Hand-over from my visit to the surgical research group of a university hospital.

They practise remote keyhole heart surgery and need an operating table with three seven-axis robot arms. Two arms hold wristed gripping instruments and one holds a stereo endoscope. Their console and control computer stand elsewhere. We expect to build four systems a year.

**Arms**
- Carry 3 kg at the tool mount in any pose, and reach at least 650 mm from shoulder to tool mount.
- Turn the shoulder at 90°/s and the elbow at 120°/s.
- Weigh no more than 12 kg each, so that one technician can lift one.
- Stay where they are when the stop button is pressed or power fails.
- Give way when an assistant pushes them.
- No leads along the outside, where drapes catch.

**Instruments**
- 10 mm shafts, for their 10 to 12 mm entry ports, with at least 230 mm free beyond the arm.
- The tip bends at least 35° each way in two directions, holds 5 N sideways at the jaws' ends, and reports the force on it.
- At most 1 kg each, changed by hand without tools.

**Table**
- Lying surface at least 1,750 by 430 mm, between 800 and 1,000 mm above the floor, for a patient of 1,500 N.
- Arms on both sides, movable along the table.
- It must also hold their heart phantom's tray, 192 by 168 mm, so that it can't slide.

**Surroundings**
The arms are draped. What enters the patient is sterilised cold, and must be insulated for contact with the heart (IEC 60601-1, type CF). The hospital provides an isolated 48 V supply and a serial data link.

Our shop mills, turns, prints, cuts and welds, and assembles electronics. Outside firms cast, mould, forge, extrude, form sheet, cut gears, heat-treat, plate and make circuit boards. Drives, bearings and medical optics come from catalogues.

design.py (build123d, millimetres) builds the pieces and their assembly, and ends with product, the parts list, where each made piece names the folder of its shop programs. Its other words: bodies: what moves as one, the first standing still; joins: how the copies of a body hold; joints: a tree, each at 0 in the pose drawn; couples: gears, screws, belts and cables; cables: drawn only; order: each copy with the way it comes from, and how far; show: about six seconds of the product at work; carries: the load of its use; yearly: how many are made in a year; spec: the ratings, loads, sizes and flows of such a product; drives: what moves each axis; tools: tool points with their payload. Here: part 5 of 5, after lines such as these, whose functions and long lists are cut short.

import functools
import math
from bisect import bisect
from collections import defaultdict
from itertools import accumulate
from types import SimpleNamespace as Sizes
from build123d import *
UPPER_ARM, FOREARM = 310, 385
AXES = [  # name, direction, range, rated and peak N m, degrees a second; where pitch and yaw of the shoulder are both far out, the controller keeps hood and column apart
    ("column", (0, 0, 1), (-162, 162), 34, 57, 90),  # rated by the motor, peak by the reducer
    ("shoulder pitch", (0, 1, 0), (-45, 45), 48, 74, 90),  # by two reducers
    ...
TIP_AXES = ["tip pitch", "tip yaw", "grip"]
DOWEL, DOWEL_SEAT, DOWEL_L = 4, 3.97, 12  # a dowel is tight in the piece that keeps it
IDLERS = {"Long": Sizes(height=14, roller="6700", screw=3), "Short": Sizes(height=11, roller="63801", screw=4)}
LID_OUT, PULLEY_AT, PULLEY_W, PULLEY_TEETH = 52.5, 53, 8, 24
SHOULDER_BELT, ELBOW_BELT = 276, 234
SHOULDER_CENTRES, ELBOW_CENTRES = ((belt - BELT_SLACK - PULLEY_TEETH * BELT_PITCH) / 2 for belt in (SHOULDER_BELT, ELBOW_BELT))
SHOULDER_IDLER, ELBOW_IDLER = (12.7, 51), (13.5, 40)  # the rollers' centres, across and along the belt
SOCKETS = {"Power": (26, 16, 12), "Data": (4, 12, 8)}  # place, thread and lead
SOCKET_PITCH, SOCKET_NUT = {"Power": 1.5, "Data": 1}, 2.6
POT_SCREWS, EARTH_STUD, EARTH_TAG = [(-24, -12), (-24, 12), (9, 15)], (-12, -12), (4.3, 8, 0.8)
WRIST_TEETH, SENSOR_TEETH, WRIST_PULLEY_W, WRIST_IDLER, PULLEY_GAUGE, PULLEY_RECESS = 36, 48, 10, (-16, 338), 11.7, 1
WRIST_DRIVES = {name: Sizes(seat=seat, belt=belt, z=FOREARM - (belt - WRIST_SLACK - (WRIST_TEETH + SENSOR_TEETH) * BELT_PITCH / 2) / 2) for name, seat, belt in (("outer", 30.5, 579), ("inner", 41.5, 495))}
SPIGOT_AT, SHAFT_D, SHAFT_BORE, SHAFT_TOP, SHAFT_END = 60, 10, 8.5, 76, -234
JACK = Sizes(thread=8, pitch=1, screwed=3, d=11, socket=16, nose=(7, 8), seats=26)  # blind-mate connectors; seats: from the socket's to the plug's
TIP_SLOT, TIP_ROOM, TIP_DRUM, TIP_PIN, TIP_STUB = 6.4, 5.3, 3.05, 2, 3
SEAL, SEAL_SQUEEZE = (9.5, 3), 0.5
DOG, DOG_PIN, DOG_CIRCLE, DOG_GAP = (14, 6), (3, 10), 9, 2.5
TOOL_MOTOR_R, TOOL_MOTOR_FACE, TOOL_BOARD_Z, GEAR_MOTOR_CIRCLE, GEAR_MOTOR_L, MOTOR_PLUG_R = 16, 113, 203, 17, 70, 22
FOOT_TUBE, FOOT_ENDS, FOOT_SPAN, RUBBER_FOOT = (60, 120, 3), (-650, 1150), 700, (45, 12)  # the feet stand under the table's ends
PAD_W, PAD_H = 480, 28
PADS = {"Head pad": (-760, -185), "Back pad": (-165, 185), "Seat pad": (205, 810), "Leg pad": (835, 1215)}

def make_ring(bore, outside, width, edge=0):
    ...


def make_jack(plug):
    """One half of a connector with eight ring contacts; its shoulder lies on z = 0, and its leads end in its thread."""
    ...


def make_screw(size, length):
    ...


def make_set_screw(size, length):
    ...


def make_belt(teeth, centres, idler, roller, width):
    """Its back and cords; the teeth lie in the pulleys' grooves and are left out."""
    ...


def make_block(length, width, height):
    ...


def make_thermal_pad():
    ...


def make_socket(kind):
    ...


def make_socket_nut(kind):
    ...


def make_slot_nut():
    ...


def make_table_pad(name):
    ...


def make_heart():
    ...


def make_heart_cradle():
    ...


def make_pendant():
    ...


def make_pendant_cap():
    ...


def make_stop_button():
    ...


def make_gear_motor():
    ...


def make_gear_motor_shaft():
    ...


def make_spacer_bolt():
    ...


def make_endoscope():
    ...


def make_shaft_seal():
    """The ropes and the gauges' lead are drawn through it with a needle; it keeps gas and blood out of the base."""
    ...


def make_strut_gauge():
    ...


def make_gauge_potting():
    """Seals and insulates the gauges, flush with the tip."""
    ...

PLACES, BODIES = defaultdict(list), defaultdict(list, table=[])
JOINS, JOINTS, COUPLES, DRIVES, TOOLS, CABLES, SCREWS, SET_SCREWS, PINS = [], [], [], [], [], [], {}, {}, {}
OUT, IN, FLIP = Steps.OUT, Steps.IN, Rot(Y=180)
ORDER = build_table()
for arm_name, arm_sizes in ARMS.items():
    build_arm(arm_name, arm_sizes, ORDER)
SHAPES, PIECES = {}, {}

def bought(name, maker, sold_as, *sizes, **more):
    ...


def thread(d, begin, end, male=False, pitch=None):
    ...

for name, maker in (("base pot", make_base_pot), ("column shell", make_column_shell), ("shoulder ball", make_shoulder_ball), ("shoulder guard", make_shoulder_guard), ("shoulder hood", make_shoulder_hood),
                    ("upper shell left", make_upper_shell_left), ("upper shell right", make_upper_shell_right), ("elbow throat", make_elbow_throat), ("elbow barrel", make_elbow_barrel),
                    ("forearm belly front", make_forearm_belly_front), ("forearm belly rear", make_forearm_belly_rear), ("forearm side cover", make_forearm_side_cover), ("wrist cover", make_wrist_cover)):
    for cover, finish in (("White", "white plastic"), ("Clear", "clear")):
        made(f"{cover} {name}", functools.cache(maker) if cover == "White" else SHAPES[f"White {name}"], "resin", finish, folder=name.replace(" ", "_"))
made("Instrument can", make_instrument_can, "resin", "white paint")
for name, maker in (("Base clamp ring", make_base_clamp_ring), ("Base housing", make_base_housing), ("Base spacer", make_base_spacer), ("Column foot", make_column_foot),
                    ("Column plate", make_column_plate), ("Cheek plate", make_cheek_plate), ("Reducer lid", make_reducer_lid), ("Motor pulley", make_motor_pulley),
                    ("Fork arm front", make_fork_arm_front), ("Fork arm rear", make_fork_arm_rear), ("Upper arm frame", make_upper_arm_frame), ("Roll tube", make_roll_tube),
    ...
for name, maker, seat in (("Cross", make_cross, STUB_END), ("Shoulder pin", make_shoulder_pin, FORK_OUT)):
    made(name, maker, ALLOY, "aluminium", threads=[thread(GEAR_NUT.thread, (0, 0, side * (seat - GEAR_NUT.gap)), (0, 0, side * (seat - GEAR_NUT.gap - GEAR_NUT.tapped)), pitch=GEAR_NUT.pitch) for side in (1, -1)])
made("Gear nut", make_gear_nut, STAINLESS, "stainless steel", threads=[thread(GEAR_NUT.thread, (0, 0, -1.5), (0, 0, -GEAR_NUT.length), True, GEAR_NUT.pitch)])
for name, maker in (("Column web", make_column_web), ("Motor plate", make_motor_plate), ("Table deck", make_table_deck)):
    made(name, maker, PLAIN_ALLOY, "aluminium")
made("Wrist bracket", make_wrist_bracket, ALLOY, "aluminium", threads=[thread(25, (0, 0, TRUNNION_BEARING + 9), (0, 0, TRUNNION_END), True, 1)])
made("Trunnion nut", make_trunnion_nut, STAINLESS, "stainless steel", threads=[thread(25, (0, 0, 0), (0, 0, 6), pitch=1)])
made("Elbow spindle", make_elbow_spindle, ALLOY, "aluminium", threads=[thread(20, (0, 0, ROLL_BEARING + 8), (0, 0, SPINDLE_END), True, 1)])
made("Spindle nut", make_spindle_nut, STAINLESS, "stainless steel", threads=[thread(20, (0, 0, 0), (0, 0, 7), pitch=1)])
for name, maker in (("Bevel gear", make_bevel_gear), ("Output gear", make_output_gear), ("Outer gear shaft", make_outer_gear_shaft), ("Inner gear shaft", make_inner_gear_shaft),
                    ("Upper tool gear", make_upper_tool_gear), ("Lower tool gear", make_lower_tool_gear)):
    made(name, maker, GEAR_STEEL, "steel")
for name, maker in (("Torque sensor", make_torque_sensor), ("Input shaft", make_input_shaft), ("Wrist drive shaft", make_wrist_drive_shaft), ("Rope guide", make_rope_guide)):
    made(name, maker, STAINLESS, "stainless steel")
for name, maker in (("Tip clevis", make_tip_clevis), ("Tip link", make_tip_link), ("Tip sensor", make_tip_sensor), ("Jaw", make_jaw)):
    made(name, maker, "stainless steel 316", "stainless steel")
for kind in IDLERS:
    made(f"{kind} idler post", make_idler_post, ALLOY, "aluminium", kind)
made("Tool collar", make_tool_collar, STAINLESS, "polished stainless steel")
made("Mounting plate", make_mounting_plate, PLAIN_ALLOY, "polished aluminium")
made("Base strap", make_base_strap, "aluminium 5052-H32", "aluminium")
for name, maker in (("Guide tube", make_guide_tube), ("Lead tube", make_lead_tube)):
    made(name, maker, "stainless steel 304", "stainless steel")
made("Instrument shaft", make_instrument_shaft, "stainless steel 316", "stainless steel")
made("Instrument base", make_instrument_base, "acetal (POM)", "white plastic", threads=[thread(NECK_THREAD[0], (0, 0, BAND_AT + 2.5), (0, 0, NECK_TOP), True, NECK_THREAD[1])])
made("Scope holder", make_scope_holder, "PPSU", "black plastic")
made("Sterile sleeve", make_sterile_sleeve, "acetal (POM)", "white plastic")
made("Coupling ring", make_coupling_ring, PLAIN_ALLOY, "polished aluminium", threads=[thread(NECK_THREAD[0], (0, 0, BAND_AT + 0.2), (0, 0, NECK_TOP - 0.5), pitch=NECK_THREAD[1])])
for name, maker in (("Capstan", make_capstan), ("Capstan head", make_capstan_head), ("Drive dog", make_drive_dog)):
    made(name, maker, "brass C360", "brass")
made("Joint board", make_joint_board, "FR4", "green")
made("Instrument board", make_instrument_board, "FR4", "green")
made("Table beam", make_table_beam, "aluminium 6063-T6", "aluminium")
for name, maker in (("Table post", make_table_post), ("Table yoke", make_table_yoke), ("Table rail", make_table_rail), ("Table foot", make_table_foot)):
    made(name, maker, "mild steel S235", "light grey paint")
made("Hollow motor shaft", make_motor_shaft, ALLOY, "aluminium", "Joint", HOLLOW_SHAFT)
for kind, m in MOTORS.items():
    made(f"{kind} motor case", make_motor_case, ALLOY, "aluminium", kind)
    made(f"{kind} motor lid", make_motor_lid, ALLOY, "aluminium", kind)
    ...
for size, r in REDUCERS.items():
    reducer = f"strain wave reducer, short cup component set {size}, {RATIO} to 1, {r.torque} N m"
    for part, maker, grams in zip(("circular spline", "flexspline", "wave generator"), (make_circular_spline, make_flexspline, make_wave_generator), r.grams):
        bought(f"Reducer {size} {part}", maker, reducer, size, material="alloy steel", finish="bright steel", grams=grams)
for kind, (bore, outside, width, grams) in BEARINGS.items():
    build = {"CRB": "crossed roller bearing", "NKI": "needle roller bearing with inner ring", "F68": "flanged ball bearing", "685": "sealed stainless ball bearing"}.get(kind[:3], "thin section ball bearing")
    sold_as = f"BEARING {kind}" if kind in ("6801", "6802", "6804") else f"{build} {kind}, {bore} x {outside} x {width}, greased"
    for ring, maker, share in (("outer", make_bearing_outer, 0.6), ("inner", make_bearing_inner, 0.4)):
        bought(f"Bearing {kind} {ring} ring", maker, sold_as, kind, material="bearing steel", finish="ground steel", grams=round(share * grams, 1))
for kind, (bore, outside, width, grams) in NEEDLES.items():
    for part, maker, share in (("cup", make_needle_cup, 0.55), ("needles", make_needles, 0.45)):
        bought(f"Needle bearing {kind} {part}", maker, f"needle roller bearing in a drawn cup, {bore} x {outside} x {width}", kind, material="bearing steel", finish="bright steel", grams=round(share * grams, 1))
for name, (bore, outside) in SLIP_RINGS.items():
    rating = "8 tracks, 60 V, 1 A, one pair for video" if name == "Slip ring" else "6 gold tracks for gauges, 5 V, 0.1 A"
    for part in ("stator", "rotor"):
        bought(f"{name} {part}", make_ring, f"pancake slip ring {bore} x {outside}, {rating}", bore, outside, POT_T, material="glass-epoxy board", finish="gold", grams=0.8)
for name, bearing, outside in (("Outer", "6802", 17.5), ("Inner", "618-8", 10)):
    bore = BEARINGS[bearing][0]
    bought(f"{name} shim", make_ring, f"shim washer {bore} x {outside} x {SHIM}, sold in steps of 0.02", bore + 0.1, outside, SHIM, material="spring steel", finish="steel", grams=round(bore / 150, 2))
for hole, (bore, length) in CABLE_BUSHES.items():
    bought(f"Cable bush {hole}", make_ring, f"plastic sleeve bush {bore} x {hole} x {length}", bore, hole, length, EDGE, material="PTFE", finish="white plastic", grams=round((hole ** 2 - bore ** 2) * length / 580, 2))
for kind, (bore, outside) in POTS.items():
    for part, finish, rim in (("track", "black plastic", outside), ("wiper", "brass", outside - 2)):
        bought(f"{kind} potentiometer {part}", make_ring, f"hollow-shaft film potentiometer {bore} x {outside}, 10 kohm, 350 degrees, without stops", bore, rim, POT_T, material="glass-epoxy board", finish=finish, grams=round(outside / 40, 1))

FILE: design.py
for name, centres, roller, length in (("Shoulder", SHOULDER_CENTRES, SHOULDER_IDLER, SHOULDER_BELT), ("Elbow", ELBOW_CENTRES, ELBOW_IDLER, ELBOW_BELT)):
    bought(f"{name} belt", make_belt, f"timing belt round-tooth 3 mm, 6 wide, endless, {length} long", (PULLEY_TEETH, PULLEY_TEETH), centres, roller, IDLERS["Long"].roller, 6,
           material="rubber", finish="black rubber", grams=round(length / 75, 1), flexible=True)
for name, drive in WRIST_DRIVES.items():
    bought(f"{name.capitalize()} wrist belt", make_belt, f"timing belt round-tooth 3 mm, 8 wide, endless, {drive.belt} long, polyurethane with extra flexible steel cords", (WRIST_TEETH, SENSOR_TEETH), FOREARM - drive.z,
           (WRIST_IDLER[0], WRIST_IDLER[1] - drive.z), IDLERS["Short"].roller, 8, material="polyurethane rubber", finish="black rubber", grams=round(drive.belt / 55, 1), flexible=True)
for name, (size, length) in SCREWS.items():
    bought(name, make_screw, f"ISO4762 M{size}x{length}", size, length)
for name, (size, length) in SET_SCREWS.items():
    bought(name, make_set_screw, f"ISO4026 M{size}x{length}", size, length)
bought("Dowel", make_ring, f"hardened dowel pin {DOWEL} m6 x {DOWEL_L}, steel, ISO 8734", 0, DOWEL, DOWEL_L, 0.4, material="hardened steel, 60 HRC", finish="ground steel", grams=1.18)
for name, (d, length) in PINS.items():
    bought(name, make_ring, f"ISO2338 {d}x{length}", 0, d, length, d / 10, material="stainless steel 303")
for half in ("socket", "plug"):
    bought(f"Tool {half}", make_jack, f"blind-mate connector {half} M{JACK.thread}, 8 ring contacts, sealed, 60 V, 2 A", half == "plug", material="glass-filled PEEK", finish="black plastic", grams=3,
           threads=[thread(JACK.thread, (0, 0, 0), (0, 0, -JACK.screwed), True, JACK.pitch)])
bought("Dog pin", make_ring, f"ceramic dowel pin {DOG_PIN[0]} x {DOG_PIN[1]}", 0, *DOG_PIN, 0.5, material="zirconia ceramic", finish="white", grams=0.42)
bought("Shaft seal", make_shaft_seal, f"septum disc {SEAL[0]} x {SEAL[1]}", material="silicone", finish="red rubber", grams=0.24)
bought("Earth tag", make_ring, "ring terminal M4, crimped", *EARTH_TAG, material="copper", finish="tin", grams=0.3)
bought("Spacer bolt", make_spacer_bolt, f"hexagon spacer M3 x {TOOL_BOARD_Z - TOOL_MOTOR_FACE}, male and female", material="brass", finish="nickel", grams=19,
       threads=[thread(3, (0, 0, 0), (0, 0, -6), True), thread(3, (0, 0, TOOL_BOARD_Z - TOOL_MOTOR_FACE), (0, 0, TOOL_BOARD_Z - TOOL_MOTOR_FACE - 7))])
for name, length in (("Tip pin", SHAFT_D), ("Tip stub", TIP_STUB)):
    bought(name, make_ring, f"ISO2338 {TIP_PIN}x{length}", 0, TIP_PIN, length, 0.15, material="stainless steel 316")
bought("Slot nut", make_slot_nut, "T-slot nut for profile, slot 8, M8, steel", material="steel", finish="zinc steel", grams=10, threads=[thread(8, (0, 0, -3), (0, 0, 4))])
bought("Rubber foot", make_ring, f"rubber machine foot {RUBBER_FOOT[0]} x {RUBBER_FOOT[1]}, self-adhesive", 0, *RUBBER_FOOT, 1, material="rubber", finish="black rubber", grams=23)
bought("Strain gauge bridge", make_block, "foil strain gauge full bridge, 350 ohm", 3, 2.2, 0.2, material="polyimide foil", finish="#c8821e plastic", grams=0.002)
bought("Strut gauge", make_strut_gauge, "foil strain gauge half bridge, 1 kohm", material="polyimide foil", finish="#c8821e plastic", grams=0.0004)
bought("Gauge potting", make_gauge_potting, "two-part potting compound, medical grade", material="silicone", finish="grey rubber", grams=0.13)
bought("Thermal pad", make_thermal_pad, "insulating thermal pad 76 x 30 x 1", material="alumina ceramic", finish="white", grams=8)
for kind, (pins, grams) in {"Power": ("3 pins and earth, panel, 60 V, 16 A", 20), "Data": ("8 pins, screened, panel, 30 V, 2 A", 12)}.items():
    size, pitch = SOCKETS[kind][1], SOCKET_PITCH[kind]
    bought(f"{kind} socket", make_socket, f"circular connector M{size}, {pins}", kind, material="brass", finish="nickel", grams=grams, threads=[thread(size, (0, 0, 0), (0, 0, -13), True, pitch)])
    bought(f"{kind} socket nut", make_socket_nut, f"flat locknut M{size} x {pitch} for connectors", kind, material="brass", finish="nickel", grams=2, threads=[thread(size, (0, 0, 0), (0, 0, SOCKET_NUT), pitch=pitch)])
gear_motor = "planetary gear motor 22 mm with encoder, 24 V, 0.2 A, 35 rpm, 0.6 N m, 1 N m peak"
bought("Gear motor", make_gear_motor, gear_motor, material="steel", finish="steel", grams=95, threads=[thread(2, (0, y, 0), (0, y, 5)) for y in (-GEAR_MOTOR_CIRCLE / 2, GEAR_MOTOR_CIRCLE / 2)])
bought("Gear motor shaft", make_gear_motor_shaft, gear_motor, material="steel", finish="steel", grams=3)
bought("Stereo endoscope", make_endoscope, "stereo endoscope 10 mm with camera head, LED light and serial video link, insulated for the heart, 48 V, 8 W", material="stainless steel", finish="stainless steel", grams=480)
for name, (begin, stop) in PADS.items():
    bought(name, make_table_pad, f"operating table pad {stop - begin} x {PAD_W} x {PAD_H} on a stiff base with four sockets", name, material="covered polyurethane on laminate", finish="black plastic", grams=3 * (stop - begin))
for name, maker, finish, grams in (("Pendant", make_pendant, "white plastic", 260), ("Pendant cap", make_pendant_cap, "black plastic", 50), ("Stop button", make_stop_button, "red plastic", 10)):
    bought(name, maker, "hand pendant with six-axis cap and emergency stop, 24 V", material="ABS", finish=finish, grams=grams)
bought("Heart phantom", make_heart, "anatomical heart phantom, life size", material="silicone", finish="#a83a32 plastic", grams=450, prop=True)
bought("Heart cradle", make_heart_cradle, "studded tray for a heart phantom", material="aluminium", finish="polished aluminium", grams=130, prop=True)


def scene(seconds, **poses):
    names = [axis[0] for axis in AXES] + TIP_AXES
    return {"move": {f"{arm} {name}": angle for arm, angles in poses.items() for name, angle in zip(names, angles)}, "seconds": seconds}


def copies(piece):
    shape = SHAPES[piece]()
    return [frame * shape for frame in PLACES[piece]]


if __name__ == "__main__":
    assembly = Compound(children=[
        *copies("White base pot"),  # White base pot
        *copies("Clear base pot"),  # Clear base pot
        *copies("White column shell"),  # White column shell
        *copies("Clear column shell"),  # Clear column shell
        *copies("White shoulder ball"),  # White shoulder ball
        *copies("Clear shoulder ball"),  # Clear shoulder ball
        *copies("White shoulder guard"),  # White shoulder guard
        *copies("Clear shoulder guard"),  # Clear shoulder guard
        *copies("White shoulder hood"),  # White shoulder hood
        *copies("Clear shoulder hood"),  # Clear shoulder hood
        *copies("White upper shell left"),  # White upper shell left
        *copies("Clear upper shell left"),  # Clear upper shell left
        *copies("White upper shell right"),  # White upper shell right
        *copies("Clear upper shell right"),  # Clear upper shell right
        *copies("White elbow throat"),  # White elbow throat
        *copies("Clear elbow throat"),  # Clear elbow throat
        *copies("White elbow barrel"),  # White elbow barrel
        *copies("Clear elbow barrel"),  # Clear elbow barrel
        *copies("White forearm belly front"),  # White forearm belly front
        *copies("Clear forearm belly front"),  # Clear forearm belly front
        *copies("White forearm belly rear"),  # White forearm belly rear
        *copies("Clear forearm belly rear"),  # Clear forearm belly rear
        *copies("White forearm side cover"),  # White forearm side cover
        *copies("Clear forearm side cover"),  # Clear forearm side cover
        *copies("White wrist cover"),  # White wrist cover
        *copies("Clear wrist cover"),  # Clear wrist cover
        *copies("Instrument can"),  # Instrument can
        *copies("Base clamp ring"),  # Base clamp ring
        *copies("Base housing"),  # Base housing
        *copies("Base spacer"),  # Base spacer
        *copies("Column foot"),  # Column foot
        *copies("Column plate"),  # Column plate
        *copies("Cheek plate"),  # Cheek plate
        *copies("Reducer lid"),  # Reducer lid
        *copies("Motor pulley"),  # Motor pulley
        *copies("Fork arm front"),  # Fork arm front
        *copies("Fork arm rear"),  # Fork arm rear
        *copies("Upper arm frame"),  # Upper arm frame
        *copies("Roll tube"),  # Roll tube
        *copies("Forearm frame"),  # Forearm frame
        *copies("Wrist drive pulley"),  # Wrist drive pulley
        *copies("Outer sensor pulley"),  # Outer sensor pulley
        *copies("Inner sensor pulley"),  # Inner sensor pulley
        *copies("Wrist clamp ring"),  # Wrist clamp ring
        *copies("Base torque sensor"),  # Base torque sensor
        *copies("Lead tube stay"),  # Lead tube stay
        *copies("Cross"),  # Cross
        *copies("Shoulder pin"),  # Shoulder pin
        *copies("Gear nut"),  # Gear nut
        *copies("Column web"),  # Column web
        *copies("Motor plate"),  # Motor plate
        *copies("Table deck"),  # Table deck
        *copies("Wrist bracket"),  # Wrist bracket
        *copies("Trunnion nut"),  # Trunnion nut
        *copies("Elbow spindle"),  # Elbow spindle
        *copies("Spindle nut"),  # Spindle nut
        *copies("Bevel gear"),  # Bevel gear
        *copies("Output gear"),  # Output gear
        *copies("Outer gear shaft"),  # Outer gear shaft
        *copies("Inner gear shaft"),  # Inner gear shaft
        *copies("Upper tool gear"),  # Upper tool gear
        *copies("Lower tool gear"),  # Lower tool gear
        *copies("Torque sensor"),  # Torque sensor
        *copies("Input shaft"),  # Input shaft
        *copies("Wrist drive shaft"),  # Wrist drive shaft
        *copies("Rope guide"),  # Rope guide
        *copies("Tip clevis"),  # Tip clevis
        *copies("Tip link"),  # Tip link
        *copies("Tip sensor"),  # Tip sensor
        *copies("Jaw"),  # Jaw
        *copies("Long idler post"),  # Long idler post
        *copies("Short idler post"),  # Short idler post
        *copies("Tool collar"),  # Tool collar
        *copies("Mounting plate"),  # Mounting plate
        *copies("Base strap"),  # Base strap
        *copies("Guide tube"),  # Guide tube
        *copies("Lead tube"),  # Lead tube
        *copies("Instrument shaft"),  # Instrument shaft
        *copies("Instrument base"),  # Instrument base
        *copies("Scope holder"),  # Scope holder
        *copies("Coupling ring"),  # Coupling ring
        *copies("Capstan"),  # Capstan
        *copies("Capstan head"),  # Capstan head
        *copies("Drive dog"),  # Drive dog
        *copies("Joint board"),  # Joint board
        *copies("Instrument board"),  # Instrument board
        *copies("Table beam"),  # Table beam
        *copies("Table post"),  # Table post
        *copies("Table yoke"),  # Table yoke
        *copies("Table rail"),  # Table rail
        *copies("Table foot"),  # Table foot
        *copies("Hollow motor shaft"),  # Hollow motor shaft
        *copies("Joint motor case"),  # Joint motor case
        *copies("Joint motor lid"),  # Joint motor lid
        *copies("Joint motor shaft"),  # Joint motor shaft
        *copies("Joint motor stator"),  # Joint motor stator
        *copies("Joint motor rotor"),  # Joint motor rotor
        *copies("Joint brake"),  # Joint brake
        *copies("Joint brake disc"),  # Joint brake disc
        *copies("Joint motor angle reader"),  # Joint motor angle reader
        *copies("Joint motor angle ring"),  # Joint motor angle ring
        *copies("Wrist motor case"),  # Wrist motor case
        *copies("Wrist motor lid"),  # Wrist motor lid
        *copies("Wrist motor shaft"),  # Wrist motor shaft
        *copies("Wrist motor stator"),  # Wrist motor stator
        *copies("Wrist motor rotor"),  # Wrist motor rotor
        *copies("Wrist brake"),  # Wrist brake
        *copies("Wrist brake disc"),  # Wrist brake disc
        *copies("Wrist motor angle reader"),  # Wrist motor angle reader
        *copies("Wrist motor angle ring"),  # Wrist motor angle ring
        *copies("Reducer 11 circular spline"),  # Reducer 11 circular spline
        *copies("Reducer 11 flexspline"),  # Reducer 11 flexspline
        *copies("Reducer 11 wave generator"),  # Reducer 11 wave generator
        *copies("Reducer 17 circular spline"),  # Reducer 17 circular spline
        *copies("Reducer 17 flexspline"),  # Reducer 17 flexspline
        *copies("Reducer 17 wave generator"),  # Reducer 17 wave generator
        *copies("Reducer 20 circular spline"),  # Reducer 20 circular spline
        *copies("Reducer 20 flexspline"),  # Reducer 20 flexspline
        *copies("Reducer 20 wave generator"),  # Reducer 20 wave generator
        *copies("Bearing MR105 outer ring"),  # Bearing MR105 outer ring
        *copies("Bearing MR105 inner ring"),  # Bearing MR105 inner ring
        *copies("Bearing 685 outer ring"),  # Bearing 685 outer ring
        *copies("Bearing 685 inner ring"),  # Bearing 685 inner ring
        *copies("Bearing 618-8 outer ring"),  # Bearing 618-8 outer ring
        *copies("Bearing 618-8 inner ring"),  # Bearing 618-8 inner ring
        *copies("Bearing 6700 outer ring"),  # Bearing 6700 outer ring
        *copies("Bearing 6700 inner ring"),  # Bearing 6700 inner ring
        *copies("Bearing 6801 outer ring"),  # Bearing 6801 outer ring
        *copies("Bearing 6801 inner ring"),  # Bearing 6801 inner ring
        *copies("Bearing 63801 outer ring"),  # Bearing 63801 outer ring
        *copies("Bearing 63801 inner ring"),  # Bearing 63801 inner ring
        *copies("Bearing 6702 outer ring"),  # Bearing 6702 outer ring
        *copies("Bearing 6702 inner ring"),  # Bearing 6702 inner ring
        *copies("Bearing 6802 outer ring"),  # Bearing 6802 outer ring
        *copies("Bearing 6802 inner ring"),  # Bearing 6802 inner ring
        *copies("Bearing 6704 outer ring"),  # Bearing 6704 outer ring
        *copies("Bearing 6704 inner ring"),  # Bearing 6704 inner ring
        *copies("Bearing 6804 outer ring"),  # Bearing 6804 outer ring
        *copies("Bearing 6804 inner ring"),  # Bearing 6804 inner ring
        *copies("Bearing F6804 outer ring"),  # Bearing F6804 outer ring
        *copies("Bearing F6804 inner ring"),  # Bearing F6804 inner ring
        *copies("Bearing NKI 20 outer ring"),  # Bearing NKI 20 outer ring
        *copies("Bearing NKI 20 inner ring"),  # Bearing NKI 20 inner ring
        *copies("Bearing 6710 outer ring"),  # Bearing 6710 outer ring
        *copies("Bearing 6710 inner ring"),  # Bearing 6710 inner ring
        *copies("Bearing CRB 25 outer ring"),  # Bearing CRB 25 outer ring
        *copies("Bearing CRB 25 inner ring"),  # Bearing CRB 25 inner ring
        *copies("Bearing CRB 60 outer ring"),  # Bearing CRB 60 outer ring
        *copies("Bearing CRB 60 inner ring"),  # Bearing CRB 60 inner ring
        *copies("Needle bearing HK0808 cup"),  # Needle bearing HK0808 cup
        *copies("Needle bearing HK0808 needles"),  # Needle bearing HK0808 needles
        *copies("Needle bearing HK1512 cup"),  # Needle bearing HK1512 cup
        *copies("Needle bearing HK1512 needles"),  # Needle bearing HK1512 needles
        *copies("Slip ring stator"),  # Slip ring stator
        *copies("Slip ring rotor"),  # Slip ring rotor
        *copies("Gauge slip ring stator"),  # Gauge slip ring stator
        *copies("Gauge slip ring rotor"),  # Gauge slip ring rotor
        *copies("Outer shim"),  # Outer shim
        *copies("Inner shim"),  # Inner shim
        *copies("Sterile sleeve"),  # Sterile sleeve
        *copies("Cable bush 10"),  # Cable bush 10
        *copies("Cable bush 12"),  # Cable bush 12
        *copies("Cable bush 4"),  # Cable bush 4
        *copies("Cable bush 2"),  # Cable bush 2
        *copies("Column potentiometer track"),  # Column potentiometer track
        *copies("Column potentiometer wiper"),  # Column potentiometer wiper
        *copies("Joint potentiometer track"),  # Joint potentiometer track
        *copies("Joint potentiometer wiper"),  # Joint potentiometer wiper
        *copies("Roll potentiometer track"),  # Roll potentiometer track
        *copies("Roll potentiometer wiper"),  # Roll potentiometer wiper
        *copies("Wrist potentiometer track"),  # Wrist potentiometer track
        *copies("Wrist potentiometer wiper"),  # Wrist potentiometer wiper
        *copies("Shoulder belt"),  # Shoulder belt
        *copies("Elbow belt"),  # Elbow belt
        *copies("Outer wrist belt"),  # Outer wrist belt
        *copies("Inner wrist belt"),  # Inner wrist belt
        *copies("Screw M8x16"),  # Screw M8x16
        *copies("Screw M8x12"),  # Screw M8x12
        *copies("Screw M3x8"),  # Screw M3x8
        *copies("Screw M3x30"),  # Screw M3x30
        *copies("Screw M2.5x10"),  # Screw M2.5x10
        *copies("Screw M3x20"),  # Screw M3x20
        *copies("Screw M4x6"),  # Screw M4x6
        *copies("Screw M4x8"),  # Screw M4x8
        *copies("Screw M2.5x6"),  # Screw M2.5x6
        *copies("Screw M3x5"),  # Screw M3x5
        *copies("Screw M4x12"),  # Screw M4x12
        *copies("Screw M3x6"),  # Screw M3x6
        *copies("Screw M3x14"),  # Screw M3x14
        *copies("Screw M5x16"),  # Screw M5x16
        *copies("Screw M3x16"),  # Screw M3x16
        *copies("Screw M2x4"),  # Screw M2x4
        *copies("Screw M2x10"),  # Screw M2x10
        *copies("Screw M2.5x14"),  # Screw M2.5x14
        *copies("Screw M2x6"),  # Screw M2x6
        *copies("Screw M2.5x8"),  # Screw M2.5x8
        *copies("Screw M4x35"),  # Screw M4x35
        *copies("Screw M4x14"),  # Screw M4x14
        *copies("Set screw M3x4"),  # Set screw M3x4
        *copies("Dowel"),  # Dowel
        *copies("Pin 2x6"),  # Pin 2x6
        *copies("Pin 5x6"),  # Pin 5x6
        *copies("Pin 4x40"),  # Pin 4x40
        *copies("Tool socket"),  # Tool socket
        *copies("Tool plug"),  # Tool plug
        *copies("Dog pin"),  # Dog pin
        *copies("Shaft seal"),  # Shaft seal
        *copies("Earth tag"),  # Earth tag
        *copies("Spacer bolt"),  # Spacer bolt
        *copies("Tip pin"),  # Tip pin
        *copies("Tip stub"),  # Tip stub
        *copies("Slot nut"),  # Slot nut
        *copies("Rubber foot"),  # Rubber foot
        *copies("Strain gauge bridge"),  # Strain gauge bridge
        *copies("Strut gauge"),  # Strut gauge
        *copies("Gauge potting"),  # Gauge potting
        *copies("Thermal pad"),  # Thermal pad
        *copies("Power socket"),  # Power socket
        *copies("Power socket nut"),  # Power socket nut
        *copies("Data socket"),  # Data socket
        *copies("Data socket nut"),  # Data socket nut
        *copies("Gear motor"),  # Gear motor
        *copies("Gear motor shaft"),  # Gear motor shaft
        *copies("Stereo endoscope"),  # Stereo endoscope
        *copies("Head pad"),  # Head pad
        *copies("Back pad"),  # Back pad
        *copies("Seat pad"),  # Seat pad
        *copies("Leg pad"),  # Leg pad
        *copies("Pendant"),  # Pendant
        *copies("Pendant cap"),  # Pendant cap
        *copies("Stop button"),  # Stop button
        *copies("Heart phantom"),  # Heart phantom
        *copies("Heart cradle"),  # Heart cradle
    ])

# The controller's cabinet is left out. From its insulated medical supply come, for each arm, by power socket, base board and the trunk (black) to the boards of column, upper arm and forearm:
#   the motors' rail, 48 V, 12 A, on four 3 A contacts a pole; the pendant's stop button opens it in the cabinet, so that the drives are cut and the spring brakes close;
#   the logic rail, 48 V, 0.5 A, which a stop leaves on: each board makes its 3.3 V from it, and controllers, bus, angle readers, potentiometers, gauges and endoscope go on working;
#   earth (green and yellow): to the tag on the base's strap, and so to the table, and through each board's plated holes to its link. Plastics and ceramic insulate the tools from it and from their drives.
# The data socket brings the RS-485 bus, which runs in the trunk, and takes the endoscope's serial video from a pair of its own (violet) that passes the boards.
# A joint board has two three-phase bridges (100 V transistors; 3.8 A peak, on two contacts a phase), 12 V for their gates, and two brake switches, which pull with 4 W and then hold with 0.7 W.
# The base board serves axis 1, the column's 2 and 3, the upper arm's 4 and 5, the forearm's 6 and 7.
# A motor's phases (orange) and brake (red) go to its drive plug, its absolute angle reader (grey) to an SSI plug, and the joint's potentiometer and gauge bridge (blue) to plugs of their own.
#   The forearm's board also reads the roll potentiometer, which tells the turn of the elbow's two; the wrist's gauges reach it over their slip rings.
# From the forearm's board a branch of each rail, fused with 1 A (black), and the bus (yellow) cross the wrist's slip ring to the collar's socket, and so to the instrument's board or the endoscope.
# The instrument's board makes 24 V, 0.6 A; it has an H-bridge and an encoder input for each gear motor (grey), and a converter with six channels for the gauges at the tip (blue).
# Leads are threaded with their contacts crimped on; these are then clicked into the plugs' housings.
# Where a hole has no bush, the lead wears heat-shrink sleeve, 0.3 thick, that reaches 10 mm to each side, but inside a motor's case only to the winding.
product = {
    "name": "Surgical robot system with three MIRO arms",
    "yearly": 4,
    "pieces": PIECES,
    "bodies": BODIES,
    "joins": JOINS,
    "joints": JOINTS,
    "couples": COUPLES,
    "drives": DRIVES,
    "tools": TOOLS,
    "cables": CABLES,
    "order": ORDER,
    "carries": [{"on": ["Back pad-1", "Seat pad-1"], "newtons": 1500}],  # a patient
    "show": [
        scene(1.6, near=(-7, -10, -22, 11, 17, 9, 0), middle=(-22, -7, -22, -6, 25, 13, 40, 0, 0, 0), right=(20, -9, 22, -6, -28, 23, -40, 0, 0, 0)),
        scene(1.6, near=(-6, -7, -10, 3, 30, 9, 30), middle=(10, -18, 14, 18, -23, -16, -85, 30, 0, 35), right=(3, 5, -10, -11, -2, 18, 85, 0, 30, 35)),
        scene(1.6, near=(0,) * 7, middle=(0, 0, 0, 0, 0, 0, 85, 20, 20, 35), right=(0, 0, 0, 0, 0, 0, -85, -20, -20, 35)),
        scene(1.2, middle=(0,) * 10, right=(0,) * 10),
    ],
    "spec": {"grams": 142000, "volts": 48},
}
